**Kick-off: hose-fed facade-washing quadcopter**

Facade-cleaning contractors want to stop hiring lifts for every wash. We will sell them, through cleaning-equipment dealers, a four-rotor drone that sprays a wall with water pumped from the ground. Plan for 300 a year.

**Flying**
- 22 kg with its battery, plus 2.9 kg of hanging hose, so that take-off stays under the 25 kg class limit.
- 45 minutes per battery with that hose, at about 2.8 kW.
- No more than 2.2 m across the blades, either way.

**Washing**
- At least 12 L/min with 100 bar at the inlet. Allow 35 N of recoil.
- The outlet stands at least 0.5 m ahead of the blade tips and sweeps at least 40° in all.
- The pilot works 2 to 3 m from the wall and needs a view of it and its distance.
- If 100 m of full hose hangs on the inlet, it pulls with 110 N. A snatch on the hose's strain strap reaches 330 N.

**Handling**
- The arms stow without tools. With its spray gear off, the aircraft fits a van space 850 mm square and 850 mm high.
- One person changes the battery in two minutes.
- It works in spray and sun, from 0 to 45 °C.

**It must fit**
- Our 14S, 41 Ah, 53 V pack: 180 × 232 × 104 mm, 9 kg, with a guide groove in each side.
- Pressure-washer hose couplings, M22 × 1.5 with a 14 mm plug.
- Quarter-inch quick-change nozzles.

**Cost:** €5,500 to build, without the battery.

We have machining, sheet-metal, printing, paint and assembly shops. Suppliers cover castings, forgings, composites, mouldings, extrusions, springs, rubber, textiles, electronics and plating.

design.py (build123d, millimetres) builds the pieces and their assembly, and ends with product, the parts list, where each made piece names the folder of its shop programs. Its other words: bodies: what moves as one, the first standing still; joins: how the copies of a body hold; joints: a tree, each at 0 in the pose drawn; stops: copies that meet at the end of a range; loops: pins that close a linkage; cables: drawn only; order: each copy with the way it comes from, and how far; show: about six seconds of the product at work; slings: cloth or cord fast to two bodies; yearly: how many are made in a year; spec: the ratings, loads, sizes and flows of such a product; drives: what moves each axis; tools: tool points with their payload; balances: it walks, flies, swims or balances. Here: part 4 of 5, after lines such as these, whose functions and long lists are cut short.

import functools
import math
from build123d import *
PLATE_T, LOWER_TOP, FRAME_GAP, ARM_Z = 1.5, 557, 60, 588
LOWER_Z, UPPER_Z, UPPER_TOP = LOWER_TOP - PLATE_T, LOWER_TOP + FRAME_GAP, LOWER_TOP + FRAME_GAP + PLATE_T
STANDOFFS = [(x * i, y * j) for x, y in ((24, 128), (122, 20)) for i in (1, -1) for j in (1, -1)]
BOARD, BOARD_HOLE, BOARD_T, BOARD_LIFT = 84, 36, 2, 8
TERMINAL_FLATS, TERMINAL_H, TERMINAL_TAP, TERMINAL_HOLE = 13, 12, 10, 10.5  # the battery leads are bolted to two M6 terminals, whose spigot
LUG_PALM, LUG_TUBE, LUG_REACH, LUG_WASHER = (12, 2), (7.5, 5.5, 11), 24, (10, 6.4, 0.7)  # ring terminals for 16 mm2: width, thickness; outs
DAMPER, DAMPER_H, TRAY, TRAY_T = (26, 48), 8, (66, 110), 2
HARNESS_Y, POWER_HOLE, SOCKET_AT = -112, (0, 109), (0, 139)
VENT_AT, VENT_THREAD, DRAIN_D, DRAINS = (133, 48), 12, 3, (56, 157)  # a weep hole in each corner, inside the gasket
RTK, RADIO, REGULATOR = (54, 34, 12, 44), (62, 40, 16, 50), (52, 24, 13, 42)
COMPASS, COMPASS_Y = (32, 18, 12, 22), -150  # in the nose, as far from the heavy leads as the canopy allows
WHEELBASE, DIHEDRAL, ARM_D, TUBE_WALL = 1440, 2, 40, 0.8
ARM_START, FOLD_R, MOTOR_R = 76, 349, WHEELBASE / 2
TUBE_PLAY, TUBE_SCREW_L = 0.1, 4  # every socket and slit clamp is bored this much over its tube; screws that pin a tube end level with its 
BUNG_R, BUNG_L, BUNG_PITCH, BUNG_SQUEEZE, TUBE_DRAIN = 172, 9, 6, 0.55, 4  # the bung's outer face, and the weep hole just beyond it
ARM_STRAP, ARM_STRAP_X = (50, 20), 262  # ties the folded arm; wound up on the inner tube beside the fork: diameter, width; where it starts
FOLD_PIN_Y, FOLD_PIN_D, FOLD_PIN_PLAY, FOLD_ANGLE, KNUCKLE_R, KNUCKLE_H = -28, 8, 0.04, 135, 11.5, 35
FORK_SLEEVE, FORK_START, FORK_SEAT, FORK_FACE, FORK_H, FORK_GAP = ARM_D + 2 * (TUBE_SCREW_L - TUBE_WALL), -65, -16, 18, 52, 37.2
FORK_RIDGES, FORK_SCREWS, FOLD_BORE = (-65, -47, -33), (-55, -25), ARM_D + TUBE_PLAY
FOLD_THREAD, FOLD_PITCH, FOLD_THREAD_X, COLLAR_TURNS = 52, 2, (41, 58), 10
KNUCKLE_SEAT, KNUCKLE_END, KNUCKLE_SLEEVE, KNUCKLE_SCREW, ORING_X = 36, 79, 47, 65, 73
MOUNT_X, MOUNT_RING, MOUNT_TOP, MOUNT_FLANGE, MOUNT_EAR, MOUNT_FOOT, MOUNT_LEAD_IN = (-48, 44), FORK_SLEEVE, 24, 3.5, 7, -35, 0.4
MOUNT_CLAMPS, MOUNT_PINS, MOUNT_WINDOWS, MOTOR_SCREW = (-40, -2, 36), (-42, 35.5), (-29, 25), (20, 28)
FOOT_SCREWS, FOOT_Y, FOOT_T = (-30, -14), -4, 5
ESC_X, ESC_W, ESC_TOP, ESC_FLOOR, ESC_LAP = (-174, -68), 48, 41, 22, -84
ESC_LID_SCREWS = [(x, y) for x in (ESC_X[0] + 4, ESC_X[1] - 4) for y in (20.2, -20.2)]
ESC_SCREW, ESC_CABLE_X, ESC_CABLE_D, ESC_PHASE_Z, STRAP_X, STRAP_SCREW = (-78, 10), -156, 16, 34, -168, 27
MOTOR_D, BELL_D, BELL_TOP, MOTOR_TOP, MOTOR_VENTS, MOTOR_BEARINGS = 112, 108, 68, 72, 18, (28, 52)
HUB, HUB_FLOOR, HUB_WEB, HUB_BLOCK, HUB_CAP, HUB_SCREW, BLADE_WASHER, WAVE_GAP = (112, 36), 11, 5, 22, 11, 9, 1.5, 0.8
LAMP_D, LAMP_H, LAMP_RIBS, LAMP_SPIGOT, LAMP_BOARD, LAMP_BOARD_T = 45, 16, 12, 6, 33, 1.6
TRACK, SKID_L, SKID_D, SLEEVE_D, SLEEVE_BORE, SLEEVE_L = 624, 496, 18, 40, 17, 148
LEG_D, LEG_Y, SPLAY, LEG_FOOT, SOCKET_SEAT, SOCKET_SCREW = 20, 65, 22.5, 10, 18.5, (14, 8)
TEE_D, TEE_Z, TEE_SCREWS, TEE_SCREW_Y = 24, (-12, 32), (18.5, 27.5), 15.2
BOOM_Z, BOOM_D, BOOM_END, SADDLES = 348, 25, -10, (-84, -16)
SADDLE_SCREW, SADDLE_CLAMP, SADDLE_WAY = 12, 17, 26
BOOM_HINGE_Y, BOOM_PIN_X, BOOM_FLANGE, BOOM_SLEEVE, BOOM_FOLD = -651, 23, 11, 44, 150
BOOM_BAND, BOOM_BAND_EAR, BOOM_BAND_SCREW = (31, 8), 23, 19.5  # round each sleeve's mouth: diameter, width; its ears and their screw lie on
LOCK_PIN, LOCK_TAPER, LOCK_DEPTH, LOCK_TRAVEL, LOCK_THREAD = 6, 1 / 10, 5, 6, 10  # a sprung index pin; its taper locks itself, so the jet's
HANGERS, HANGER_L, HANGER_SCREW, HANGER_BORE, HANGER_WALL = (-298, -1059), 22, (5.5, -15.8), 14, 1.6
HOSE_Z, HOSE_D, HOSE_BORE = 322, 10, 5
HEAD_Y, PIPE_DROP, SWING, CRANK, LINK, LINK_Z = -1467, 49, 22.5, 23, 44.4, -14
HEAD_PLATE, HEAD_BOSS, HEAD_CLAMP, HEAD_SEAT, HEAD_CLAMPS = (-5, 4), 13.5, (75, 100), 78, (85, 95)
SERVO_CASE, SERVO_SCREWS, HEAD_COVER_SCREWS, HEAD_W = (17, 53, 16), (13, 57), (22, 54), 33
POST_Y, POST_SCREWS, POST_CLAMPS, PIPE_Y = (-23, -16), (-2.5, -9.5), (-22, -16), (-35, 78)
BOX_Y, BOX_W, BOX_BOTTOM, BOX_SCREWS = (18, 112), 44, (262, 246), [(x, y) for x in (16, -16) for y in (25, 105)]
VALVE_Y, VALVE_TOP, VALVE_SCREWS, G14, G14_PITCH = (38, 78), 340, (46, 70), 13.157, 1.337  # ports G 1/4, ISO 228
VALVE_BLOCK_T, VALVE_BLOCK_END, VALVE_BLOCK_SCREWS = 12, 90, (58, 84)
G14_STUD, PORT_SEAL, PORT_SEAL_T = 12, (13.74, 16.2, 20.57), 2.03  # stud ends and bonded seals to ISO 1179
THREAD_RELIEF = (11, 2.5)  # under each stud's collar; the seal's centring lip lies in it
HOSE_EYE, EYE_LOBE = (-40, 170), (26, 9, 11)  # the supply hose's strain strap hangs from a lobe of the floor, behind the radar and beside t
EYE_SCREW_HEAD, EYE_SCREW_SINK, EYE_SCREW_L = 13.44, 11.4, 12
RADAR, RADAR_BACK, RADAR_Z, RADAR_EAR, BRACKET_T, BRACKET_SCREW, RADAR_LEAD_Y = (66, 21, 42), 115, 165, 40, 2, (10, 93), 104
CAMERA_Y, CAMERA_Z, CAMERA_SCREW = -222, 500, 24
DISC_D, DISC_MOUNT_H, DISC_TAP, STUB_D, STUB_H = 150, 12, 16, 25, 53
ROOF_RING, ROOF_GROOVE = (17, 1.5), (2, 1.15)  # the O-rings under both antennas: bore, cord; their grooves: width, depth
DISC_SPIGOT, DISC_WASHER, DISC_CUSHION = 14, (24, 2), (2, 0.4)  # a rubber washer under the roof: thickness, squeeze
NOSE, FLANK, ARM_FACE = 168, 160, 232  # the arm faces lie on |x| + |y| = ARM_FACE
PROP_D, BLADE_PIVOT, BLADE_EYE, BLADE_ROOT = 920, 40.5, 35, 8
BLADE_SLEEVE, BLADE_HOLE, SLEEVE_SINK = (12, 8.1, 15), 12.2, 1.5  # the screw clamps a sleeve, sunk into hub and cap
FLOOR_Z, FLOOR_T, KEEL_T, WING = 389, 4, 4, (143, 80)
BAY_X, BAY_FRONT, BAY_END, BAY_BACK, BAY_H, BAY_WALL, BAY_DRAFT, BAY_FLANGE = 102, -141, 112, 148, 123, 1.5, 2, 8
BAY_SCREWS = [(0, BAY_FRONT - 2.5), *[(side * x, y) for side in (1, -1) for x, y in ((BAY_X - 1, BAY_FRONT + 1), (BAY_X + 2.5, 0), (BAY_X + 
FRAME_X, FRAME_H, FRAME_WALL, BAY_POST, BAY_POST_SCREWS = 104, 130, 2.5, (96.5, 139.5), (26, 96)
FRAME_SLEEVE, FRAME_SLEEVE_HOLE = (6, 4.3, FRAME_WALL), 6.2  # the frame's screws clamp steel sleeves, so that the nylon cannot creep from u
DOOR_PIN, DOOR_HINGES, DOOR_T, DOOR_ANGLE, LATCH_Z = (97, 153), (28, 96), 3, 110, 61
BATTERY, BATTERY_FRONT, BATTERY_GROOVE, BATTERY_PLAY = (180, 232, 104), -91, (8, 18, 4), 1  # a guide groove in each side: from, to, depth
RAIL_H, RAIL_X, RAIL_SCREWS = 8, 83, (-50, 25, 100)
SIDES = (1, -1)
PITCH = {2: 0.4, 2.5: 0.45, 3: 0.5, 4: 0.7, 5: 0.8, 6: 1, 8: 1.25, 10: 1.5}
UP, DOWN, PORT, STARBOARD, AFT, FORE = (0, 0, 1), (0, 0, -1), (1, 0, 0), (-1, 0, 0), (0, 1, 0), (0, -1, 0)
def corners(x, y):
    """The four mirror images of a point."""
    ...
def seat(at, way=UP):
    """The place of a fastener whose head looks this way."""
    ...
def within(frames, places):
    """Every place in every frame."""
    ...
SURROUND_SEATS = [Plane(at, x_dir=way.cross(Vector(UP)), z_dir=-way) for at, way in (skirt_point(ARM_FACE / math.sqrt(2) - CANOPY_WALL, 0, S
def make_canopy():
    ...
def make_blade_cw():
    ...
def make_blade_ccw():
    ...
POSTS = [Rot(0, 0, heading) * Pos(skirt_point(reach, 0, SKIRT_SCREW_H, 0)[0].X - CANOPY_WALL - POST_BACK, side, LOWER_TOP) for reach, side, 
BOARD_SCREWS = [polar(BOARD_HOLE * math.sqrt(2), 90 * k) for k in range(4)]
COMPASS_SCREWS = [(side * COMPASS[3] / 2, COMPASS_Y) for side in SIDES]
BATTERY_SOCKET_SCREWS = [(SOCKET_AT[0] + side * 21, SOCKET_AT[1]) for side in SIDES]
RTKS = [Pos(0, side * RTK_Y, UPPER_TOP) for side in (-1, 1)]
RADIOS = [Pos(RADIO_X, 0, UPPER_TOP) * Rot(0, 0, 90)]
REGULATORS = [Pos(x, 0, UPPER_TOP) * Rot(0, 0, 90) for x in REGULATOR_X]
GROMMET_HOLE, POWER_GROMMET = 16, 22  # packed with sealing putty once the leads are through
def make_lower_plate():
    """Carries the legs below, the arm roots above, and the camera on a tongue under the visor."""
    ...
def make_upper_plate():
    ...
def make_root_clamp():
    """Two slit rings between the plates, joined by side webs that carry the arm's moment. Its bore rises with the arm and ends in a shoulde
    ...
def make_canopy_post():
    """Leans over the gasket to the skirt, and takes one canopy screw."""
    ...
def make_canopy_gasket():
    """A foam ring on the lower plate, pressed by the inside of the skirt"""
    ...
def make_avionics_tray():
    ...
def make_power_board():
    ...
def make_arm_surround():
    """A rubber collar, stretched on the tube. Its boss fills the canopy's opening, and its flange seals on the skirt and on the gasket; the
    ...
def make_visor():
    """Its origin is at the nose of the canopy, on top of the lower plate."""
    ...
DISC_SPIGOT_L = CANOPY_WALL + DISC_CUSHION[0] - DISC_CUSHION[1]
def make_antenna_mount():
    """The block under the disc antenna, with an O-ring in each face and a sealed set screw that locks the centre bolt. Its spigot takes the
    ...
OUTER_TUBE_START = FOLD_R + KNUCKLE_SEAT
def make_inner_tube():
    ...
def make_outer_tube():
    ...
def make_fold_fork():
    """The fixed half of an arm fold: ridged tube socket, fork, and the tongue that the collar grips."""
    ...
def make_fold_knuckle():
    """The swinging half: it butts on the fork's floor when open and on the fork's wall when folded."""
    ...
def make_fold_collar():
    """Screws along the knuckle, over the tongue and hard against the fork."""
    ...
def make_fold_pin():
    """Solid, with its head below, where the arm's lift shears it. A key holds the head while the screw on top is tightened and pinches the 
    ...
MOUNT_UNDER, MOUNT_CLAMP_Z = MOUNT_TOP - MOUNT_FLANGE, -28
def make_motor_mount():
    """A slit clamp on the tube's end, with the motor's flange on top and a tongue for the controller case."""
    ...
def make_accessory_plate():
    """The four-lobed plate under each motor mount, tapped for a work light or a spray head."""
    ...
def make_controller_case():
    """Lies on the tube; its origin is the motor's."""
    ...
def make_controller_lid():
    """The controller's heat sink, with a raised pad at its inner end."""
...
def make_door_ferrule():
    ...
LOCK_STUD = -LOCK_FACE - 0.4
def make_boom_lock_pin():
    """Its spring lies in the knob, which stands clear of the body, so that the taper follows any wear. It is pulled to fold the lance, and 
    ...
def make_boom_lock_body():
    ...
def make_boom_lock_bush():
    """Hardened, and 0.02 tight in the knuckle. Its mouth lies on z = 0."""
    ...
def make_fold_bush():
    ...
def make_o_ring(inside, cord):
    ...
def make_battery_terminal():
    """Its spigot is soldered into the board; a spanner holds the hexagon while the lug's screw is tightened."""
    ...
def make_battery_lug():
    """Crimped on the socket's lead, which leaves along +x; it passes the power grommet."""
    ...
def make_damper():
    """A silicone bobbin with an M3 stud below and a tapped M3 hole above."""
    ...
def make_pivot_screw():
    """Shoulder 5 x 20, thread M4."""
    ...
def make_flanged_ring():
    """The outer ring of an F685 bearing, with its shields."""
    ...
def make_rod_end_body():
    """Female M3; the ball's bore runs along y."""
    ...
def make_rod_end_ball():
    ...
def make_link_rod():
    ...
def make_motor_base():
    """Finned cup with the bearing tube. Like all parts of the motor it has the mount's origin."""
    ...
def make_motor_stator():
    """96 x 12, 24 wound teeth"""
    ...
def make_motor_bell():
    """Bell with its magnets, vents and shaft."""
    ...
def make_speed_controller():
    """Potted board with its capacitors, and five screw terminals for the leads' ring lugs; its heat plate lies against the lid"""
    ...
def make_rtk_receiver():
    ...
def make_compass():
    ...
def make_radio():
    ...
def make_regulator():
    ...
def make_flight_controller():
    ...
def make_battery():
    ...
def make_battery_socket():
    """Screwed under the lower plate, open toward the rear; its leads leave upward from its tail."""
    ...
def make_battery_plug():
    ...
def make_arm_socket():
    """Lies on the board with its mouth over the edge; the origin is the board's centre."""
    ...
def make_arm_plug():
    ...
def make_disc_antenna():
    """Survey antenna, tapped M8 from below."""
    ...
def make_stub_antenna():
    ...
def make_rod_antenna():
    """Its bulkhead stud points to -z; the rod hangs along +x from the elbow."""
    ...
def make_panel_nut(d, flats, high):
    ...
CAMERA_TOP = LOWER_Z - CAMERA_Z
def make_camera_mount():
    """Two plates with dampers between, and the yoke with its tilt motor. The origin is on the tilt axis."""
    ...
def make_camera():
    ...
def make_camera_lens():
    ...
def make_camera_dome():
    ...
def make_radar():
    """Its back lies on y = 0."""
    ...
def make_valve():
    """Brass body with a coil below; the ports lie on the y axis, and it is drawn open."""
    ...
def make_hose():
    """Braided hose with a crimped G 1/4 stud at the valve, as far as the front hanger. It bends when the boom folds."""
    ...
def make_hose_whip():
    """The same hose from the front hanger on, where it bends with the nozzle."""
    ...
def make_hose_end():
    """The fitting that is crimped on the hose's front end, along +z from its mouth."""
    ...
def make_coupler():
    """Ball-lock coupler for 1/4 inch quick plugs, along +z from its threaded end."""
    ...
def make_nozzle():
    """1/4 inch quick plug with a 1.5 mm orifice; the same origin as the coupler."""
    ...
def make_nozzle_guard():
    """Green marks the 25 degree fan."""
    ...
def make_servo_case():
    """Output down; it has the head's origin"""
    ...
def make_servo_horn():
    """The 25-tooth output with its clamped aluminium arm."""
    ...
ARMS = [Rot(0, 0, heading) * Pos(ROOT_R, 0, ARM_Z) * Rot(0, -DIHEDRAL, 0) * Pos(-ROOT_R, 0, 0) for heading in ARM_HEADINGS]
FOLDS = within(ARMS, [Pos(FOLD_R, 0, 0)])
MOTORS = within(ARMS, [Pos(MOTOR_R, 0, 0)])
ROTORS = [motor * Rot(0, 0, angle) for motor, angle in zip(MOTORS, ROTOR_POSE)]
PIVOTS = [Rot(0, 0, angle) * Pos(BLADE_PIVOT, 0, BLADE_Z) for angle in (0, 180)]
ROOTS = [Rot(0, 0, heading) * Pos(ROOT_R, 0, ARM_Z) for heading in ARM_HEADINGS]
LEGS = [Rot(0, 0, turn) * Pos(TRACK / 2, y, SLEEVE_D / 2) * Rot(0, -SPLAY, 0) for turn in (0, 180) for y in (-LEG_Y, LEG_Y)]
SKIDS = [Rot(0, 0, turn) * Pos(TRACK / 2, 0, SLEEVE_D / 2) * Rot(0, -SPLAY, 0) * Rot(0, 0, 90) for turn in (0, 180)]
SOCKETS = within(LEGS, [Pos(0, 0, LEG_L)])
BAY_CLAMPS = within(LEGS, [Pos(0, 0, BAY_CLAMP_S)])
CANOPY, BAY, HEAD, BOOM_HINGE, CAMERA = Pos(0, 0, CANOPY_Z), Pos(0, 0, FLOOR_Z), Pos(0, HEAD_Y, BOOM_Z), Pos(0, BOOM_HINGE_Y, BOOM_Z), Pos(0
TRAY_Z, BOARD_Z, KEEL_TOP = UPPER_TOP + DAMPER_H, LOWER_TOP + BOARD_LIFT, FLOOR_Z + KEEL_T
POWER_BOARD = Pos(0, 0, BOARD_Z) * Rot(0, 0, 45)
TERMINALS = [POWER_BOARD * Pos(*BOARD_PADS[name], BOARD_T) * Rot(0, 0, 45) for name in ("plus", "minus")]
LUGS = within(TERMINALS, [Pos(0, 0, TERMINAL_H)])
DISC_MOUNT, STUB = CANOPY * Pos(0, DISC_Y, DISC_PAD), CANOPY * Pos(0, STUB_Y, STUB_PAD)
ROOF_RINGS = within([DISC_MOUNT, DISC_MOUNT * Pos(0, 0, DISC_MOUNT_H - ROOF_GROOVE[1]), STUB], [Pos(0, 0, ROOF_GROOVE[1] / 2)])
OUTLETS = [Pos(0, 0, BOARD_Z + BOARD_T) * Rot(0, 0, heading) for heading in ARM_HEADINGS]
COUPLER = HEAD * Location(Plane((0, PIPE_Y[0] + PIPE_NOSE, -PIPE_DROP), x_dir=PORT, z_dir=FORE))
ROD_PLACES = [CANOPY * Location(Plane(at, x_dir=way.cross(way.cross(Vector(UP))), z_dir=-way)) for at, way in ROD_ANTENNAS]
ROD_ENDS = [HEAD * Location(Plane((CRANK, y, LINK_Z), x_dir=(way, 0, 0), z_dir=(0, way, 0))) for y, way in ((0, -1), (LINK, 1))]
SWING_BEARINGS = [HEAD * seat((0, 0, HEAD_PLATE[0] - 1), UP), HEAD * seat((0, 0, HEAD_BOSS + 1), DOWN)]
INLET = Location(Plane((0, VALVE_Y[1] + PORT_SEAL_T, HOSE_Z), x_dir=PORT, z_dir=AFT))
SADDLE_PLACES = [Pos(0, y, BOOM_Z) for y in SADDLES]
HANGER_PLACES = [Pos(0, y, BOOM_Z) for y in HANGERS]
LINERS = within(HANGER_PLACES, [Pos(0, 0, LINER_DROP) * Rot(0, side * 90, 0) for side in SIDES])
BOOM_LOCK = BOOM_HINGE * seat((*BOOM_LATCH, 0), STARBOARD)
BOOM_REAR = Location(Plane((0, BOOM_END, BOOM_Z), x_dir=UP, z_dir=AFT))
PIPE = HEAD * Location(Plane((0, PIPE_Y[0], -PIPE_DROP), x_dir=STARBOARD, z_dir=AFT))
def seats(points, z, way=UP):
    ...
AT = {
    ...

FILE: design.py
    "Knuckle screw": within(FOLDS, [seat((KNUCKLE_SCREW, 0, side * (KNUCKLE_SLEEVE / 2 - 0.3)), (0, 0, side)) for side in SIDES]),
    "Pin screw": within(FOLDS, [Pos(0, FOLD_PIN_Y, FORK_H / 2)]),
    "Fold bush": within(FOLDS, [seat((0, FOLD_PIN_Y, side * KNUCKLE_H / 2), (0, 0, side)) for side in SIDES]),
    "Mount screw": within(MOTORS, [seat((x, MOUNT_EAR, MOUNT_CLAMP_Z), AFT) for x in MOUNT_CLAMPS]),
    "Mount pin screw": within(MOTORS, [seat((x, side * MOUNT_RING / 2, 0), (0, side, 0)) for side in SIDES for x in MOUNT_PINS]),
    "Motor screw": within(MOTORS, seats(corners(*MOTOR_SCREW), MOUNT_UNDER, DOWN)),
    "Accessory screw": within(MOTORS, seats([(x, FOOT_Y) for x in FOOT_SCREWS], MOUNT_FOOT - FOOT_T, DOWN)),
    "Case screw": within(MOTORS, seats([(ESC_SCREW[0], side * ESC_SCREW[1]) for side in SIDES], MOUNT_TOP + 3)),
    "Strap screw": within(MOTORS, seats([(STRAP_X, side * STRAP_SCREW) for side in SIDES], ARM_D / 2 + 4)),
    "Lid screw": within(MOTORS, seats(ESC_LID_SCREWS, ESC_TOP + 3)),
    "Hub screw": within(ROTORS, seats(corners(HUB_SCREW, HUB_SCREW), MOTOR_TOP + HUB_WEB)),
    "Blade screw": within(ROTORS, within(PIVOTS, [Pos(0, 0, BLADE_ROOT / 2 + BLADE_WASHER + WAVE_GAP + HUB_CAP)])),
    "Socket clamp screw": within(SOCKETS, [seat((SOCKET_CLAMP[0], -5.5, SOCKET_CLAMP[1]), FORE)]),
    "Bay clamp screw": within(BAY_CLAMPS, [seat((16.8, -5.5, z), FORE) for z in BAY_CLAMP_SCREWS]),
    "Tee screw": within(LEGS, [seat((4.5, side * TEE_SCREW_Y, z), PORT) for z in TEE_SCREWS for side in SIDES]),
    "Skid pin screw": within(LEGS, [seat((0, 0, TEE_Z[0]), DOWN)]),
    "Wing screw": seats(WING_SCREWS, FLOOR_UNDER, DOWN),
    "Keel screw": seats(SADDLE_SCREWS + [(0, y) for y in VALVE_BLOCK_SCREWS], KEEL_TOP),
    "Valve screw": seats([(0, y) for y in VALVE_SCREWS], VALVE_TOP + VALVE_GRIP),
    "Tail screw": seats([KEEL_TAIL], KEEL_TOP),
    "Tail nut": seats([KEEL_TAIL], FLOOR_UNDER, DOWN),
    "Eye screw": seats([HOSE_EYE], FLOOR_Z + (EYE_SCREW_HEAD - EYE_SCREW_SINK) / 2),
    "Hose eye": [Pos(*HOSE_EYE, FLOOR_UNDER) * Rot(180, 0, 0)],
    "Port seal": [seat((0, y, HOSE_Z), way) for y, way in zip(VALVE_Y, (FORE, AFT))],
    "Box insert": seats(BOX_SCREWS, FLOOR_UNDER),
    "Stop screw": seats(STOP_SCREWS, KEEL_TOP + STOP_ANGLE[2]),
    "Stop nut": seats(STOP_SCREWS, FLOOR_UNDER, DOWN),
    "Box screw": seats(BOX_SCREWS, KEEL_TOP),
    "Bracket screw": seats([(side * BRACKET_SCREW[0], BRACKET_SCREW[1]) for side in SIDES], BOX_BOTTOM[1] - BRACKET_T, DOWN),
    "Radar screw": [seat((side * RADAR_EAR, RADAR_BACK - 5, RADAR_Z), FORE) for side in SIDES],
    "Radar nut": [seat((side * RADAR_EAR, RADAR_BACK + BRACKET_T, RADAR_Z), AFT) for side in SIDES],
    "Rail screw": seats(RAIL_HOLES, FLOOR_Z + RAIL_H - RAIL_SINK),
    "Cover screw": seats(BAY_SCREWS, FLOOR_Z + BAY_WALL),
    "Post screw": seats([(side * BAY_POST[0], BAY_POST[1]) for side in SIDES], FLOOR_UNDER, DOWN),
    "Frame screw": [seat((side * FRAME_X, BAY_POST[1], FLOOR_Z + z), (side, 0, 0)) for side in SIDES for z in BAY_POST_SCREWS],
    "Frame sleeve": [seat((side * (FRAME_X - FRAME_WALL), BAY_POST[1], FLOOR_Z + z), (side, 0, 0)) for side in SIDES for z in BAY_POST_SCREWS],
    "Door screw": [seat((-BAY_POST[0], BAY_BACK + DOOR_T, FLOOR_Z + LATCH_Z), AFT)],
    "Latch insert": [seat((-BAY_POST[0], BAY_POST[1] + BAY_POST_SIZE[1] / 2, FLOOR_Z + LATCH_Z), AFT)],
    "Saddle screw": within(SADDLE_PLACES, [seat((SADDLE_CLAMP, 0, -10), DOWN)]),
    "Band screw": within([BOOM_HINGE], seats([(BOOM_BAND_SCREW, side * BAND_SCREW_Y) for side in SIDES], BOOM_EAR)),
    "Boom clamp screw": within([HEAD], [seat((BOOM_EAR, y, BOOM_EAR_Z), PORT) for y in HEAD_CLAMPS]),
    "Hanger screw": within(HANGER_PLACES, [seat((HANGER_BORE / 2 + HANGER_WALL, side * HANGER_SCREW[0], HANGER_SCREW[1]), PORT) for side in SIDES]),
    "Servo screw": within([HEAD], seats([(0, y) for y in SERVO_SCREWS], HEAD_PLATE[1] + 2.5)),
    "Head cover screw": within([HEAD], [seat((side * HEAD_W / 2, y, -1), (side, 0, 0)) for side in SIDES for y in HEAD_COVER_SCREWS]),
    "Hatch screw": within([HEAD * Location(HEAD_SLOPE)], seats(HEAD_LID_SCREWS, 1.5)),
    "Pivot screw": [HEAD * Pos(0, 0, HEAD_BOSS + 1)],
    "Ball screw": within([HEAD], seats([(CRANK, 0), (CRANK, LINK)], LINK_Z - 3, DOWN)),
    "Lever screw": within([HEAD], [seat((0, POST_Y[0], z), FORE) for z in POST_SCREWS]),
    "Pipe clamp screw": within([HEAD], [seat((4.5, y, POST_CLAMP_Z), PORT) for y in POST_CLAMPS]),
}


def copies(shape, places):
    return [place * shape for place in places]


if __name__ == "__main__":
    assembly = Compound(children=[
        Pos(0, 0, LOWER_Z) * make_lower_plate(),  # Lower plate-1
        Pos(0, 0, UPPER_Z) * make_upper_plate(),  # Upper plate-1
        *copies(make_root_clamp(), ROOTS),  # Root clamp
        *copies(make_canopy_post(), POSTS),  # Canopy post
        *copies(make_standoff(FRAME_GAP), seats(STANDOFFS, LOWER_TOP)),  # Frame standoff
        *copies(make_standoff(BOARD_LIFT), seats(BOARD_SCREWS, LOWER_TOP)),  # Board spacer
        POWER_BOARD * make_power_board(),  # Power board-1
        *copies(make_battery_terminal(), TERMINALS),  # Battery terminal
        *copies(make_battery_lug(), LUGS),  # Battery lug
        *copies(make_ring(*LUG_WASHER), within(LUGS, [Pos(0, 0, LUG_PALM[1])])),  # Terminal washer
        *copies(make_arm_socket(), OUTLETS),  # Arm socket
        *copies(make_arm_plug(), OUTLETS),  # Arm plug
        Pos(0, HARNESS_Y, LOWER_TOP) * make_split_grommet(GROMMET_HOLE, GROMMET_HOLE - 2.5, PLATE_T),  # Harness grommet-1
        Pos(*POWER_HOLE, LOWER_TOP) * make_split_grommet(POWER_GROMMET, POWER_GROMMET - 2.5, PLATE_T),  # Power grommet-1
        Pos(*SOCKET_AT, LOWER_Z) * make_battery_socket(),  # Battery socket-1
        Pos(*SOCKET_AT, LOWER_Z) * make_battery_plug(),  # Battery plug-1
        *copies(make_vent_plug(), AT["Vent plug"]),  # Vent plug
        *copies(make_panel_nut(VENT_THREAD, 15, 4), AT["Vent nut"]),  # Vent nut
        *copies(make_damper(), seats(corners(*DAMPER), UPPER_TOP)),  # Damper
        Pos(0, 0, TRAY_Z) * make_avionics_tray(),  # Avionics tray-1
        Pos(0, 0, TRAY_Z + TRAY_T) * make_flight_controller(),  # Flight controller-1
        *copies(make_rtk_receiver(), RTKS),  # RTK receiver
        Pos(0, COMPASS_Y, LOWER_TOP) * make_compass(),  # Compass-1
        *copies(make_radio(), RADIOS),  # Radio
        REGULATORS[0] * make_regulator(),  # Main regulator-1
        REGULATORS[1] * make_regulator(),  # Servo regulator-1
        Pos(0, 0, LOWER_TOP) * make_canopy_gasket(),  # Canopy gasket-1
        CANOPY * make_canopy(),  # Canopy-1

        *copies(make_arm_surround(), [CANOPY * Location(plane) for plane in SURROUND_SEATS]),  # Arm surround
        Pos(0, -NOSE, LOWER_TOP) * make_visor(),  # Visor-1
        CAMERA * make_camera_mount(),  # Camera mount-1
        CAMERA * make_camera(),  # Camera-1
        CAMERA * make_camera_lens(),  # Camera lens-1
        CAMERA * make_camera_dome(),  # Camera dome-1
        DISC_MOUNT * make_antenna_mount(),  # Antenna mount-1
        DISC_MOUNT * Pos(0, 0, DISC_MOUNT_H) * make_disc_antenna(),  # Disc antenna-1
        DISC_MOUNT * Pos(0, 0, -DISC_SPIGOT_L) * make_ring(DISC_WASHER[0], DISC_SPIGOT, DISC_CUSHION[0]),  # Antenna cushion-1
        DISC_MOUNT * Pos(0, 0, -DISC_SPIGOT_L - DISC_WASHER[1]) * make_ring(DISC_WASHER[0], 8.4, DISC_WASHER[1]),  # Antenna washer-1
        STUB * make_stub_antenna(),  # Stub antenna-1
        *copies(make_o_ring(*ROOF_RING), ROOF_RINGS),  # Roof O-ring
        *copies(make_rod_antenna(), ROD_PLACES),  # Rod antenna

        *copies(make_inner_tube(), within(ARMS, [Pos(ARM_START, 0, 0)])),  # Inner tube
        *copies(make_arm_bung(), within(ARMS, [Pos(BUNG_R, 0, 0)])),  # Arm bung
        *copies(make_ring(ARM_STRAP[0], FOLD_BORE, ARM_STRAP[1]), within(ARMS, [seat((ARM_STRAP_X, 0, 0), PORT)])),  # Arm strap
        *copies(make_outer_tube(), within(ARMS, [Pos(OUTER_TUBE_START, 0, 0)])),  # Outer tube
        *copies(make_fold_fork(), FOLDS),  # Fold fork
        *copies(make_fold_knuckle(), FOLDS),  # Fold knuckle
        *copies(make_fold_collar(), FOLDS),  # Fold collar
        *copies(make_fold_pin(), within(FOLDS, [Pos(0, FOLD_PIN_Y, 0)])),  # Fold pin
        *copies(make_fold_bush(), AT["Fold bush"]),  # Fold bush
        *copies(make_o_ring(44, 2), within(FOLDS, [seat((ORING_X, 0, 0), PORT)])),  # Collar O-ring
        *copies(make_motor_mount(), MOTORS),  # Motor mount
        *copies(make_accessory_plate(), within(MOTORS, [Pos(sum(FOOT_SCREWS) / 2, 0, MOUNT_FOOT - FOOT_T)])),  # Accessory plate
        *copies(make_controller_case(), MOTORS),  # Controller case
        *copies(make_controller_lid(), MOTORS),  # Controller lid
        *copies(make_controller_strap(), within(MOTORS, [Pos(STRAP_X, 0, 0)])),  # Controller strap
        *copies(make_speed_controller(), MOTORS),  # Speed controller
        *copies(make_phase_grommet(), MOTORS),  # Phase grommet
        *copies(make_cable_bush(), within(MOTORS, [Pos(ESC_CABLE_X, 0, ESC_FLOOR)])),  # Cable bush
        *copies(make_lamp_lens(), within(MOTORS, [seat((MOUNT_X[1], 0, 0), PORT)])),  # Lamp lens
        *copies(make_lamp_board(), within(MOTORS, [seat((MOUNT_X[1] - LAMP_BOARD_T, 0, 0), PORT)])),  # Lamp board
        *copies(make_motor_base(), MOTORS),  # Motor base
        *copies(make_motor_stator(), MOTORS),  # Motor stator
        *copies(make_ring(24, 12, 6), within(MOTORS, [Pos(0, 0, z) for z in MOTOR_BEARINGS])),  # Motor bearing
        *copies(make_motor_bell(), ROTORS),  # Motor bell
        *copies(make_hub(), within(ROTORS, [Pos(0, 0, MOTOR_TOP)])),  # Hub
        *copies(make_hub_cap(), within(ROTORS, [Pos(0, 0, MOTOR_TOP + HUB_FLOOR + BLADE_STACK)])),  # Hub cap
        *copies(make_blade_cw(), within(ROTORS[::2], PIVOTS)),  # Blade CW
        *copies(make_blade_ccw(), within(ROTORS[1::2], PIVOTS)),  # Blade CCW
        *copies(make_ring(*BLADE_SLEEVE), within(within(ROTORS, PIVOTS), [Pos(0, 0, -BLADE_ROOT / 2 - BLADE_WASHER - SLEEVE_SINK)])),  # Blade sleeve
        *copies(make_ring(29, BLADE_HOLE, BLADE_WASHER), within(within(ROTORS, PIVOTS), [Pos(0, 0, -BLADE_ROOT / 2 - BLADE_WASHER), Pos(0, 0, BLADE_ROOT / 2)])),  # Blade washer
        *copies(make_blade_spring(), within(within(ROTORS, PIVOTS), [Pos(0, 0, BLADE_ROOT / 2 + BLADE_WASHER)])),  # Blade spring

        *copies(make_leg_socket(), SOCKETS),  # Leg socket
        *copies(make_leg(), within(LEGS, [Pos(0, 0, LEG_FOOT) * Rot(0, -90, 0)])),  # Leg
        *copies(make_bay_clamp(), BAY_CLAMPS),  # Bay clamp
        *copies(make_skid_tee(), LEGS),  # Skid tee
        *copies(make_skid(), within(SKIDS, [Pos(-SKID_L / 2, 0, 0)])),  # Skid
        *copies(make_skid_sleeve(), within(SKIDS, [Pos(-SKID_L / 2, 0, 0), Pos(SKID_L / 2 - SLEEVE_L, 0, 0)])),  # Skid sleeve

        Pos(0, 0, FLOOR_UNDER) * make_bay_floor(),  # Bay floor-1
        BAY * make_keel(),  # Keel-1
        BAY * make_bay_cover(),  # Bay cover-1
        BAY * make_bay_frame(),  # Bay frame-1
        *copies(make_ring(*FRAME_SLEEVE), AT["Frame sleeve"]),  # Frame sleeve
        *copies(make_bay_post(), [BAY * Pos(side * BAY_POST[0], BAY_POST[1], 0) for side in SIDES]),  # Bay post
        BAY * make_bay_door(),  # Bay door-1
        BAY * Pos(0, BAY_BACK, DOOR_PAD_Z) * Rot(90, 0, 0) * make_door_pad(),  # Door pad-1
        *copies(make_dowel(3, 22), [BAY * Pos(*DOOR_PIN, z - 11) for z in DOOR_HINGES]),  # Door pin
        *copies(make_battery_rail(), [BAY * Pos(side * RAIL_X, RAIL_SCREWS[1], 0) * Rot(0, 0, 90 - side * 90) for side in SIDES]),  # Battery rail
        Pos(0, BATTERY_FRONT, KEEL_TOP) * Rot(0, 0, 180) * make_battery_stop(),  # Battery stop-1
        BAY * Pos(0, BATTERY_FRONT, RAIL_H) * make_battery(),  # Battery-1
        Pos(0, BAY_HARNESS_Y, FLOOR_Z) * make_split_grommet(12, 9.5, FLOOR_T),  # Floor grommet-1
        BAY * Pos(0, HARNESS_Y, BAY_H) * make_split_grommet(12, 9.5, BAY_WALL),  # Cover grommet-1
        Pos(0, 0, VALVE_TOP) * make_valve_block(),  # Valve block-1
        Pos(0, 0, HOSE_Z) * make_valve(),  # Valve-1
        *copies(make_ring(PORT_SEAL[2], PORT_SEAL[1], PORT_SEAL_T), AT["Port seal"]),  # Port seal ring
        *copies(make_seal_lip(), AT["Port seal"]),  # Port seal lip
        INLET * make_inlet_nipple(),  # Inlet nipple-1
        *copies(make_eye_nut(), AT["Hose eye"]),  # Hose eye
        *copies(make_insert(), AT["Box insert"]),  # Box insert
        Pos(0, 0, FLOOR_UNDER) * make_valve_box(),  # Valve box-1
        Pos(0, RADAR_BACK + BRACKET_T, BOX_BOTTOM[1]) * make_radar_bracket(),  # Radar bracket-1
        Pos(0, RADAR_LEAD_Y, BOX_BOTTOM[1]) * make_split_grommet(8, 5.5, BRACKET_T),  # Radar grommet-1
        Pos(0, RADAR_BACK, RADAR_Z) * make_radar(),  # Radar-1

        *copies(make_boom_saddle(), SADDLE_PLACES),  # Boom saddle
        *copies(make_split_grommet(12, 9.5, 12), within(SADDLE_PLACES, [seat((0, 6, SADDLE_WAY), AFT)])),  # Saddle grommet
        BOOM_REAR * make_boom_plug(),  # Boom plug-1
        BOOM_REAR * make_lance_socket(),  # Lance socket-1
        BOOM_REAR * make_lance_plug(),  # Lance plug-1
        Pos(0, BOOM_END, BOOM_Z) * Rot(0, 0, -90) * make_rear_boom(),  # Rear boom-1
        BOOM_HINGE * Pos(0, -BOOM_FLANGE, 0) * Rot(0, 0, -90) * make_front_boom(),  # Front boom-1
        BOOM_HINGE * make_boom_hinge_fork(),  # Boom hinge fork-1
        BOOM_HINGE * make_boom_hinge_knuckle(),  # Boom hinge knuckle-1
        BOOM_HINGE * Pos(BOOM_PIN_X, 0, -15) * make_dowel(4, 30),  # Boom pin-1
        BOOM_LOCK * make_boom_lock_body(),  # Boom lock body-1
        BOOM_LOCK * make_boom_lock_pin(),  # Boom lock pin-1
        BOOM_HINGE * seat(LOCK_SEAT, STARBOARD) * make_boom_lock_bush(),  # Boom lock bush-1
        *copies(make_hose_liner(), LINERS),  # Hose liner
        *copies(make_hanger_cap(), HANGER_PLACES),  # Hanger cap
        *copies(make_hanger_body(), within(HANGER_PLACES, [Rot(0, 0, 180)])),  # Hanger body
        Pos(0, 0, HOSE_Z) * make_hose(),  # Hose-1
        Pos(0, 0, HOSE_Z) * make_hose_whip(),  # Hose whip-1
        PIPE * Pos(0, 0, PIPE_L) * make_hose_end(),  # Hose end-1
        HEAD * make_head_base(),  # Head base-1
        HEAD * make_head_cover(),  # Head cover-1
        HEAD * Location(HEAD_SLOPE) * make_head_hatch(),  # Head hatch-1
        HEAD * make_servo_case(),  # Servo case-1
        HEAD * Pos(0, LINK, 0) * make_servo_horn(),  # Servo horn-1
        *copies(make_flanged_ring(), SWING_BEARINGS),  # Swing bearing outer ring
        *copies(make_ring(6.9, 5, 5), SWING_BEARINGS),  # Swing bearing inner ring
        HEAD * Pos(0, 0, HEAD_PLATE[0] + 4) * make_ring(6.8, 5, HEAD_BOSS - HEAD_PLATE[0] - 8),  # Bearing spacer-1
        *copies(make_pivot_screw(), AT["Pivot screw"]),  # Pivot screw
        HEAD * make_swing_lever(),  # Swing lever-1
        HEAD * make_nozzle_post(),  # Nozzle post-1
        *copies(make_rod_end_body(), ROD_ENDS),  # Rod end
        *copies(make_rod_end_ball(), ROD_ENDS),  # Rod end ball
        HEAD * seat((CRANK, LINK / 2 + 10, LINK_Z), AFT) * make_link_rod(),  # Link rod-1
        HEAD * seat((CRANK, LINK / 2 - 1.2, LINK_Z), AFT) * make_panel_nut(3, 5.5, 2.4),  # Link nut-1
        PIPE * make_nozzle_pipe(),  # Nozzle pipe-1
        PIPE * Pos(0, 0, -1) * make_ring(8, 4.2, 1),  # Coupler seal-1
        COUPLER * make_coupler(),  # Coupler-1
        COUPLER * make_nozzle(),  # Nozzle-1
        COUPLER * make_nozzle_guard(),  # Nozzle guard-1

        *copies(make_button_screw(4, 8), AT["Lower root screw"]),  # Lower root screw
        *copies(make_button_screw(4, 8), AT["Upper root screw"]),  # Upper root screw
        *copies(make_cap_screw(4, 20), AT["Root pinch screw"]),  # Root pinch screw
        *copies(make_button_screw(4, 5), AT["Root pin screw"]),  # Root pin screw
        *copies(make_button_screw(4, 8), AT["Socket screw"]),  # Socket screw
        *copies(make_button_screw(3, 8), AT["Lower plate screw"]),  # Lower plate screw
        *copies(make_button_screw(3, 8), AT["Upper plate screw"]),  # Upper plate screw
        *copies(make_button_screw(3, 5), AT["Spacer screw"]),  # Spacer screw
        *copies(make_button_screw(3, 6), AT["Board screw"]),  # Board screw
        *copies(make_cap_screw(6, 10), AT["Terminal screw"]),  # Terminal screw
        *copies(make_button_screw(3, 5), AT["Compass screw"]),  # Compass screw
        *copies(make_button_screw(3, 6), AT["Module screw"]),  # Module screw
        *copies(make_button_screw(3, 6), AT["Tray screw"]),  # Tray screw
        *copies(make_button_screw(3, 8), AT["Fitting screw"]),  # Fitting screw
        *copies(make_button_screw(3, 8), AT["Canopy screw"]),  # Canopy screw
        *copies(make_button_screw(3, 16), AT["Visor screw"]),  # Visor screw
        *copies(make_cap_screw(8, 30), AT["Antenna bolt"]),  # Antenna bolt
        *copies(make_set_screw(4, 8), AT["Antenna set screw"]),  # Antenna set screw
        *copies(make_cap_screw(3, TUBE_SCREW_L), AT["Fork screw"]),  # Fork screw
        *copies(make_set_screw(4, TUBE_SCREW_L), AT["Knuckle screw"]),  # Knuckle screw
        *copies(make_button_screw(5, 6), AT["Pin screw"]),  # Pin screw
        *copies(make_cap_screw(4, 14), AT["Mount screw"]),  # Mount screw
        *copies(make_button_screw(3, TUBE_SCREW_L), AT["Mount pin screw"]),  # Mount pin screw
        *copies(make_cap_screw(4, 12), AT["Motor screw"]),  # Motor screw
        *copies(make_button_screw(3, 10), AT["Accessory screw"]),  # Accessory screw
        *copies(make_button_screw(3, 6), AT["Case screw"]),  # Case screw
        *copies(make_cap_screw(3, 10), AT["Strap screw"]),  # Strap screw
        *copies(make_button_screw(2.5, 8), AT["Lid screw"]),  # Lid screw
        *copies(make_cap_screw(4, 12), AT["Hub screw"]),  # Hub screw
        *copies(make_cap_screw(8, 35), AT["Blade screw"]),  # Blade screw
        *copies(make_cap_screw(3, 12), AT["Socket clamp screw"]),  # Socket clamp screw
        *copies(make_cap_screw(3, 12), AT["Bay clamp screw"]),  # Bay clamp screw
        *copies(make_cap_screw(2.5, 10), AT["Tee screw"]),  # Tee screw
        *copies(make_button_screw(3, 5), AT["Skid pin screw"]),  # Skid pin screw
        *copies(make_cap_screw(4, 12), AT["Wing screw"]),  # Wing screw
        *copies(make_button_screw(4, 16), AT["Keel screw"]),  # Keel screw
        *copies(make_button_screw(4, 16), AT["Stop screw"]),  # Stop screw
        *copies(make_lock_nut(4), AT["Stop nut"]),  # Stop nut
        *copies(make_cap_screw(4, 12), AT["Valve screw"]),  # Valve screw
        *copies(make_button_screw(4, 14), AT["Tail screw"]),  # Tail screw
        *copies(make_lock_nut(4), AT["Tail nut"]),  # Tail nut
        *copies(make_eye_screw(), AT["Eye screw"]),  # Eye screw
        *copies(make_button_screw(3, 12), AT["Box screw"]),  # Box screw
        *copies(make_tapping_screw(2.9, 9.5), AT["Bracket screw"]),  # Bracket screw
        *copies(make_button_screw(4, 14), AT["Radar screw"]),  # Radar screw
        *copies(make_lock_nut(4), AT["Radar nut"]),  # Radar nut
        *copies(make_button_screw(3, 6), AT["Rail screw"]),  # Rail screw
        *copies(make_cap_screw(2.5, 5), AT["Cover screw"]),  # Cover screw
        *copies(make_button_screw(4, 12), AT["Post screw"]),  # Post screw
        *copies(make_button_screw(4, 12), AT["Frame screw"]),  # Frame screw
        *copies(make_cap_screw(4, 18), AT["Saddle screw"]),  # Saddle screw
        *copies(make_cap_screw(3, 10), AT["Band screw"]),  # Band screw
        *copies(make_button_screw(2.5, 10), AT["Boom clamp screw"]),  # Boom clamp screw
        *copies(make_button_screw(2.5, 16), AT["Hanger screw"]),  # Hanger screw
        *copies(make_cap_screw(3, 10), AT["Servo screw"]),  # Servo screw
        *copies(make_cap_screw(2.5, 6), AT["Head cover screw"]),  # Head cover screw
        *copies(make_tapping_screw(2.2, 6.5), AT["Hatch screw"]),  # Hatch screw
        *copies(make_button_screw(3, 10), AT["Ball screw"]),  # Ball screw
        *copies(make_cap_screw(3, 12), AT["Lever screw"]),  # Lever screw
        *copies(make_button_screw(2.5, 10), AT["Pipe clamp screw"]),  # Pipe clamp screw
        *copies(make_clinch_nut(), AT["Visor nut"]),  # Visor nut
        *copies(make_panel_nut(3, 5.5, 2.4), AT["Damper nut"]),  # Damper nut
        *copies(make_panel_nut(6, 8, 2), AT["Rod antenna nut"]),  # Rod antenna nut
        *copies(make_panel_nut(8, 11, 3), AT["Stub antenna nut"]),  # Stub antenna nut
        *copies(make_ring(6, 4, 10), within(AT["Latch insert"], [Pos(0, 0, -10)])),  # Latch insert
        *copies(make_door_screw(), AT["Door screw"]),  # Door screw
        *copies(make_door_ferrule(), AT["Door screw"]),  # Door screw ferrule
    ])


# ---------------------------------------------------------------- product
AL, AL7, BLACK, CARBON, GREY, DARK = "aluminium 6061-T6", "aluminium 7075-T6", "#1f2224 anodised aluminium", "#2e3234 paint", "#b2bed0 plastic", "#24272a plastic"
# name: material, finish
MADE = {
    **{name: (AL7, CARBON) for name in ("Lower plate", "Upper plate", "Bay floor", "Keel", "Inner tube", "Outer tube", "Leg", "Skid", "Rear boom", "Front boom")},
    **{name: (AL, BLACK) for name in ("Root clamp", "Canopy post", "Antenna mount", "Fold fork", "Fold knuckle", "Motor mount", "Accessory plate", "Controller case",
                                      "Controller lid", "Controller strap", "Hub", "Hub cap", "Leg socket", "Bay clamp", "Skid tee", "Bay post", "Battery stop", "Valve block", "Boom saddle", "Boom hinge fork",
                                      "Boom hinge knuckle", "Hanger cap", "Hanger body", "Head base", "Swing lever", "Nozzle post")},
    **{name: ("PA12", "#b2bed0 paint") for name in ("Visor", "Bay frame", "Bay door", "Valve box")},
    "Canopy": ("ASA", GREY), "Bay cover": ("ASA", GREY), "Head cover": ("PA12", DARK), "Head hatch": ("PA12", DARK), "Fold collar": ("aluminium 6063-T6", BLACK),
    "Blade CW": ("PBT-GF30", "#2f3336 plastic"), "Blade CCW": ("PBT-GF30", "#2f3336 plastic"), "Lamp lens": ("PC", "clear"), "Arm surround": ("rubber EPDM", "black rubber"),
    "Canopy gasket": ("foam", "black foam"), "Door pad": ("foam", "black foam"), "Skid sleeve": ("foam", "#2c2f31 foam"), "Avionics tray": ("phenolic laminate", DARK),
    "Battery rail": ("acetal (POM)", "white plastic"), "Radar bracket": ("aluminium 5052-H32", BLACK), "Inlet nipple": ("brass C360", "brass"),
    "Fold pin": ("stainless steel 303", "stainless steel"), "Nozzle pipe": ("stainless steel 316", "stainless steel"), "Power board": ("FR4", "green plastic"), "Lamp board": ("FR4", "white plastic"),
    "Hose liner": ("HDPE", DARK),
}
BRIGHT_SCREWS = {
    "Lower root screw": "ISO7380 M4x8", "Upper root screw": "ISO7380 M4x8", "Root pinch screw": "ISO4762 M4x20", "Socket screw": "ISO7380 M4x8",
    "Lower plate screw": "ISO7380 M3x8", "Upper plate screw": "ISO7380 M3x8", "Spacer screw": "ISO7380 M3x5", "Board screw": "ISO7380 M3x6",
    "Module screw": "ISO7380 M3x6", "Tray screw": "ISO7380 M3x6", "Fitting screw": "ISO7380 M3x8", "Canopy screw": "ISO7380 M3x8",
    "Visor screw": "ISO7380 M3x16", "Antenna bolt": "ISO4762 M8x30", "Antenna set screw": "ISO4026 M4x8", "Fork screw": "ISO4762 M3x4",
    "Knuckle screw": "ISO4026 M4x4", "Pin screw": "ISO7380 M5x6", "Case screw": "ISO7380 M3x6", "Hub screw": "ISO4762 M4x12",
    "Blade screw": "ISO4762 M8x35", "Keel screw": "ISO7380 M4x16", "Stop screw": "ISO7380 M4x16", "Stop nut": "ISO10511 M4",
    "Valve screw": "ISO4762 M4x12", "Box screw": "ISO7380 M3x12", "Bracket screw": "TAPPING 2.9x9.5", "Radar nut": "ISO10511 M4",
    "Rail screw": "ISO7380 M3x6", "Boom clamp screw": "ISO7380 M2.5x10", "Hanger screw": "ISO7380 M2.5x16", "Servo screw": "ISO4762 M3x10",
    "Head cover screw": "ISO4762 M2.5x6", "Ball screw": "ISO7380 M3x10", "Lever screw": "ISO4762 M3x12", "Pipe clamp screw": "ISO7380 M2.5x10",
    "Door pin": "ISO2338 3x22", "Boom pin": "ISO2338 4x30", "Link rod": "ROD M3x20", "Link nut": "ISO4032 M3", "Damper nut": "ISO4032 M3",
    "Root pin screw": "ISO7380 M4x5", "Eye screw": "ISO10642 M6x12", "Tail screw": "ISO7380 M4x14", "Tail nut": "ISO10511 M4",
    "Terminal screw": "ISO4762 M6x10", "Compass screw": "ISO7380 M3x5",
}
BLACK_SCREWS = {
    "Mount screw": "ISO4762 M4x14", "Mount pin screw": "ISO7380 M3x4", "Motor screw": "ISO4762 M4x12", "Accessory screw": "ISO7380 M3x10",
    "Strap screw": "ISO4762 M3x10", "Lid screw": "ISO7380 M2.5x8", "Socket clamp screw": "ISO4762 M3x12", "Bay clamp screw": "ISO4762 M3x12",
    "Tee screw": "ISO4762 M2.5x10", "Wing screw": "ISO4762 M4x12", "Radar screw": "ISO7380 M4x14", "Cover screw": "ISO4762 M2.5x5",
    "Post screw": "ISO7380 M4x12", "Frame screw": "ISO7380 M4x12", "Saddle screw": "ISO4762 M4x18", "Hatch screw": "TAPPING 2.2x6.5",
    "Skid pin screw": "ISO7380 M3x5", "Band screw": "ISO4762 M3x10",
}
# Screws in thin plates stretch too little to keep their preload, so these sizes are bought with a locking patch of nylon, which does not attack plastics as liquid lock does.
PATCHED = {size: f"{size} with nylon patch DIN 267-28" for size in ("ISO7380 M3x5", "ISO7380 M3x6", "ISO7380 M3x8", "ISO7380 M4x8", "ISO7380 M4x12", "ISO7380 M5x6", "ISO4762 M4x12")}
MOTOR = "brushless outrunner motor 9612, 100 KV, 14S, 3500 W, sealed bearings, 12 AWG leads with ring lugs"
SERVO = "waterproof servo 36 x 16, steel gears 280:1, 2.4 N m, 7.4 V, with position feedback and 23 mm arm"

GIMBAL = "gimbal camera 2K in a dome, with tilt servo motor, 12 V 3 W"
NOZZLE = "fan nozzle 25 deg, orifice 1.5, in its 1/4 inch quick coupler M10 x 1, 280 bar"
HOSE = "braided pressure hose DN5, 200 bar, 1480 mm, crimped stud G 1/4 and swivel nut M8 x 1 with 60 deg cone"
SWING_BEARING = "flanged ball bearing F685-2RS, 5 x 11 x 5, stainless"
ROD_END = "female rod end M3, right-hand, bore 3, 2.4 kN"
DOOR_SCREW = "captive panel screw M4, knurled head 16, with press-in ferrule for a 3 mm panel"
PLUNGER = "mini index plunger M10, hardened pin 6 with 1:10 taper, travel 6, spring 8 to 18 N, knurled knob, stainless"


def thread(d, start, way, length, male=False, pitch=None):
    return {"male": male, "d": d, "pitch": pitch or PITCH[d], "from": list(start), "to": list(Vector(start) + Vector(way) * length)}


def unit(name, material, finish, grams, *threads):
    return {"bought": name, "material": material, "finish": finish, "grams": grams, **({"threads": list(threads)} if threads else {})}


def cased(name, size, grams, finish):
    return unit(name, "aluminium", finish, grams, *[thread(3, (side * size[3] / 2, 0, 0), UP, 5) for side in SIDES])


BOUGHT = {
    "Motor base": unit(MOTOR, "aluminium", BLACK, 170, *[thread(4, (x, y, MOUNT_TOP), UP, 9) for x, y in corners(*MOTOR_SCREW)]),
    "Motor stator": unit(MOTOR, "copper", "copper", 340),
    "Motor bearing": unit(MOTOR, "stainless steel", "stainless steel", 11),
    "Motor bell": unit(MOTOR, "aluminium", BLACK, 280, *[thread(4, (x, y, MOTOR_TOP), DOWN, 9.5) for x, y in corners(HUB_SCREW, HUB_SCREW)]),
    "Speed controller": unit("FOC speed controller 14S, 80 A, 120 A peak, loses 8 W, potted, with screw terminals and a 12 V outlet", "epoxy", "green plastic", 60),
    "Servo case": unit(SERVO, "aluminium", "red paint", 42),
    "Servo horn": unit(SERVO, "aluminium", BLACK, 4, thread(3, (CRANK, 0, LINK_Z + 3), UP, 4.8)),
    "Camera mount": unit(GIMBAL, "ABS", DARK, 55, *[thread(3, (x, y, CAMERA_TOP), DOWN, 8) for x, y in corners(CAMERA_SCREW, CAMERA_SCREW)]),
    "Camera": unit(GIMBAL, "ABS", "#4a4d50 plastic", 25),
    "Camera lens": unit(GIMBAL, "glass", "#7a35b0 plastic", 1),
    "Camera dome": unit(GIMBAL, "PC", "clear", 10),
    "Battery": unit("lithium battery pack 14S 41 Ah, 53 V, with protection, fuse, thermistor and guide grooves", "lithium cells", "#3a3e44 plastic", 9000),
    "Battery socket": unit("anti-spark battery socket QS10, panel mount, right angle, 180 A, 400 A peak", "PA6", DARK, 36, *[thread(3, (x, 0, 0), DOWN, 8) for x, _ in BATTERY_SOCKET_SCREWS]),
    "Battery plug": unit("anti-spark battery plug QS10, 180 A, 400 A peak", "PA6", "#e0a020 plastic", 30),
    "Battery terminal": unit("solder-in screw terminal M6, hexagon 13 x 12, spigot 10.4, tinned brass, 300 A", "brass", "tin", 15, thread(6, (0, 0, TERMINAL_H), DOWN, TERMINAL_TAP)),
    "Battery lug": unit("bare ring terminal 16 mm2, M6", "copper, tinned", "tin", 4.9),
    "Terminal washer": unit("serrated safety washer M6, 6.4 x 10 x 0.7, stainless", "stainless steel", "stainless steel", 0.25),
    "Arm socket": unit("board socket XT90PW, keyed, right angle, 90 A", "PA6", "#e0a020 plastic", 7.5),
    "Arm plug": unit("cable plug XT90, keyed, 90 A", "PA6", "#e0a020 plastic", 7),
    "Lance socket": unit("circular panel socket M8, 4-pole, keyed, IP67, 4 A", "brass", "chrome", 5, thread(8, (0, 0, 10), DOWN, 6, True, 1)),
    "Lance plug": unit("circular cable plug M8, 4-pole, keyed, right angle, IP67, 4 A", "PA6", DARK, 4, thread(8, (0, 0, 4.5), UP, 6, False, 1)),
    "Flight controller": unit("flight controller with IMU and barometer, 5 V 2 W", "aluminium", "#c85a1e paint", 85),
    "Compass": unit("three-axis compass module, CAN, 5 V 0.2 W", "ABS", DARK, 8, *[thread(3, (x, 0, 0), UP, 5) for x, _ in COMPASS_SCREWS]),
    "RTK receiver": cased("RTK satellite receiver, 5 V 1 W", RTK, 32, "#50555a paint"),
    "Radio": cased("video and control radio, four antennas, 12 V 8 W", RADIO, 70, "#50555a paint"),
    "Main regulator": cased("step-down regulator 14S to 12 V, 6 A", REGULATOR, 30, "#2858a0 paint"),
    "Servo regulator": cased("step-down regulator 14S to 7.4 V, 5 A", REGULATOR, 30, "#2858a0 paint"),
    "Radar": unit("millimetre-wave distance radar, 12 V 2 W, CAN, IP67", "PBT", DARK, 80),
    "Disc antenna": unit("survey GNSS antenna 150 mm, TNC", "ASA", "white plastic", 190, thread(8, (0, 0, 0), UP, DISC_TAP)),
    "Stub antenna": unit("helical GNSS antenna 25 x 53, M8 bulkhead", "ASA", DARK, 20, thread(8, (0, 0, 0), DOWN, 8, True, 0.75)),
    "Stub antenna nut": unit("panel nut M8 x 0.75", "brass", "brass", 1, thread(8, (0, 0, 0), UP, 3, False, 0.75)),
    "Rod antenna": unit("rod antenna 2.4 GHz with elbow and M6 bulkhead", "TPE", DARK, 14, thread(6, (0, 0, 0), DOWN, 7, True, 0.75)),
    "Rod antenna nut": unit("panel nut M6 x 0.75", "brass", "brass", 0.5, thread(6, (0, 0, 0), UP, 2, False, 0.75)),
    "Valve": unit("solenoid valve 2/2, normally closed, G 1/4, 200 bar, 48 V 10 W", "brass", "brass", 330, thread(G14, (0, VALVE_Y[0], 0), AFT, 11, False, G14_PITCH), thread(G14, (0, VALVE_Y[1], 0), FORE, 11, False, G14_PITCH),
                  *[thread(4, (0, y, VALVE_TOP - HOSE_Z), DOWN, 6.5) for y in VALVE_SCREWS]),
    "Hose": {**unit(HOSE, "rubber", "black rubber", 120, thread(G14, (0, VALVE_Y[0] - PORT_SEAL_T + THREAD_RELIEF[1], 0), AFT, G14_STUD - THREAD_RELIEF[1], True, G14_PITCH)), "tube": HOSE_D},
    "Hose whip": {**unit(HOSE, "rubber", "black rubber", 28), "tube": HOSE_D},
    "Hose end": unit(HOSE, "stainless steel", "blackened steel", 6, thread(8, (0, 0, 0.5), UP, 10.5, False, 1)),
    "Coupler": unit(NOZZLE, "stainless steel", "stainless steel", 75, thread(10, (0, 0, 0), UP, 10, False, 1)),
    "Coupler seal": unit("sealing ring DIN 7603 A, 4.2 x 8 x 1, copper", "copper", "copper", 0.3),
    "Nozzle": unit(NOZZLE, "stainless steel", "stainless steel", 16),
    "Nozzle guard": unit(NOZZLE, "PP", "#7ee020 plastic", 2),
    "Rod end": unit(ROD_END, "stainless steel", "blackened steel", 4.5, thread(3, (0, 0, -21), UP, 10)),
    "Rod end ball": unit(ROD_END, "stainless steel", "chrome", 1.5),
    "Pivot screw": unit("shoulder screw 5 x 20, M4, stainless", "stainless steel", "stainless steel", 5.5, thread(4, (0, 0, -20), DOWN, 7, True)),
    "Bearing spacer": unit("bearing spacer 5 x 6.8 x 10.5, aluminium", "aluminium", "aluminium", 0.47),
    "Swing bearing outer ring": unit(SWING_BEARING, "stainless steel", "stainless steel", 1.7),
    "Swing bearing inner ring": unit(SWING_BEARING, "stainless steel", "stainless steel", 0.5),
    "Fold bush": unit("flanged plain bush 8 x 10 x 9.5, flange 15, bronze with PTFE lining", "phosphor bronze", "bronze", 3),
    "Cable bush": unit("cable bush for a 16 mm hole, bore 14", "rubber", "black rubber", 0.5),
    "Phase grommet": unit("split cable entry grommet, EPDM, three holes 4.5, for a notch 20 x 12", "rubber", "black rubber", 1.6),
    "Arm bung": unit("split duct sealing plug 38, EPDM, for three cables", "rubber", "black rubber", 6.5),
    "Arm strap": unit("hook-and-loop strap, back to back, 20 x 450, nylon", "PA6", DARK, 5),
    "Vent plug": unit("screw-in membrane vent M12 x 1.5, IP67", "PA6", "#b4b8b8 plastic", 2.1, thread(VENT_THREAD, (0, 0, 0), DOWN, 7, True, 1.5)),
    "Vent nut": unit("panel nut M12 x 1.5", "PA6", "#b4b8b8 plastic", 0.4, thread(VENT_THREAD, (0, 0, 0), UP, 4, False, 1.5)),
    "Hose eye": unit("eye nut DIN 582 M6, stainless, 75 kg", "stainless steel", "stainless steel", 22, thread(6, (0, 0, 0), UP, 8.5)),
    "Latch insert": unit("thread insert M4 in M6, 10 long, stainless", "stainless steel", "stainless steel", 1.2, thread(6, (0, 0, 10), DOWN, 10, True), thread(4, (0, 0, 10), DOWN, 10)),
    "Boom plug": unit("tube end plug 25, with an 8 mm hole", "rubber", "black rubber", 2.4),
    "Antenna washer": unit("large washer ISO7093 M8, 24 x 2, stainless", "stainless steel", "stainless steel", 6.2),
    "Antenna cushion": unit("rubber washer 14 x 24 x 2, EPDM", "rubber EPDM", "black rubber", 0.7),
    "Blade sleeve": unit("spacer sleeve 8.1 x 12 x 15, stainless", "stainless steel", "stainless steel", 7.3),
    "Frame sleeve": unit("compression limiter sleeve 4.3 x 6 x 2.5, stainless", "stainless steel", "stainless steel", 0.27),
    "Blade spring": {**unit("wave spring 12.5 x 24 x 0.3, three waves, free height 1.4, 100 N at 0.8, stainless", "stainless spring steel 301", "stainless steel", 0.8), "flexible": True},
    **{name: unit("self-centring bonded seal G 1/4, 13.74 x 20.57 x 2.03, nitrile, 400 bar", material, finish, grams) for name, material, finish, grams in
       (("Port seal ring", "stainless steel", "stainless steel", 2), ("Port seal lip", "rubber", "black rubber", 0.15))},
    "Box insert": {"bought": "INSERT M3x6"},
    "Visor nut": {"bought": "CLINCH M3", "material": "stainless steel", "finish": "stainless steel"},
    "Collar O-ring": {"bought": "ORING 44x2"},
    "Roof O-ring": {"bought": "ORING 17x1.5"},
    "Blade washer": unit("ptfe washer M12, 12.2 x 29 x 1.5", "PTFE", DARK, 1.8),
    "Damper": unit("silicone bobbin mount 9 x 8 M3, stud and tapped hole", "silicone", "#5070c0 rubber", 1.5, thread(3, (0, 0, 0), DOWN, 6, True), thread(3, (0, 0, DAMPER_H), DOWN, 5)),
    "Frame standoff": unit("hexagon standoff M3 x 60, female-female, aluminium", "aluminium", "red paint", 4, thread(3, (0, 0, 0), UP, 12), thread(3, (0, 0, FRAME_GAP), DOWN, 12)),
    "Board spacer": unit("hexagon standoff M3 x 8, female-female, 5.5 across flats", "brass", "brass", 1.3, thread(3, (0, 0, 0), UP, BOARD_LIFT)),
    "Door screw": unit(DOOR_SCREW, "stainless steel 303", "blackened steel", 8.8, thread(4, (0, 0, DOOR_THREAD[0]), DOWN, DOOR_THREAD[0] - DOOR_THREAD[1], True)),
    "Door screw ferrule": unit(DOOR_SCREW, "stainless steel 303", "blackened steel", 2.5),
    "Boom lock pin": unit(PLUNGER, "stainless steel 420", "blackened steel", 9),
    "Boom lock body": unit(PLUNGER, "stainless steel 303", "blackened steel", 4.5, thread(LOCK_THREAD, (0, 0, 0), DOWN, LOCK_STUD, True)),
    "Boom lock bush": unit("hardened index bush 8 x 6 for a 6 mm pin with 1:10 taper, stainless", "stainless steel 420", "stainless steel", 1),
    **{name: unit(f"split grommet, EPDM, hole {hole}, bore {hole - 2.5}, panel {panel}", "rubber", "black rubber", grams) for name, hole, panel, grams in
       (("Floor grommet", 12, FLOOR_T, 0.45), ("Cover grommet", 12, 1.5, 0.4), ("Saddle grommet", 12, 12, 0.9), ("Radar grommet", 8, BRACKET_T, 0.3),
        ("Harness grommet", GROMMET_HOLE, PLATE_T, 0.55), ("Power grommet", POWER_GROMMET, PLATE_T, 0.8))},
}
PIECES = {
    **{name: {"folder": name.lower().replace(" ", "_"), "material": material, "finish": finish} for name, (material, finish) in MADE.items()},
    **BOUGHT,
    **{name: {"bought": PATCHED.get(size, size), "material": "stainless steel", "finish": "stainless steel"} for name, size in BRIGHT_SCREWS.items()},
    **{name: {"bought": PATCHED.get(size, size), "material": "stainless steel", "finish": "blackened steel"} for name, size in BLACK_SCREWS.items()},
}
PIECES["Fold knuckle"]["threads"] = [thread(FOLD_THREAD, (FOLD_THREAD_X[0], 0, 0), PORT, FOLD_THREAD_X[1] - FOLD_THREAD_X[0], True, FOLD_PITCH)]
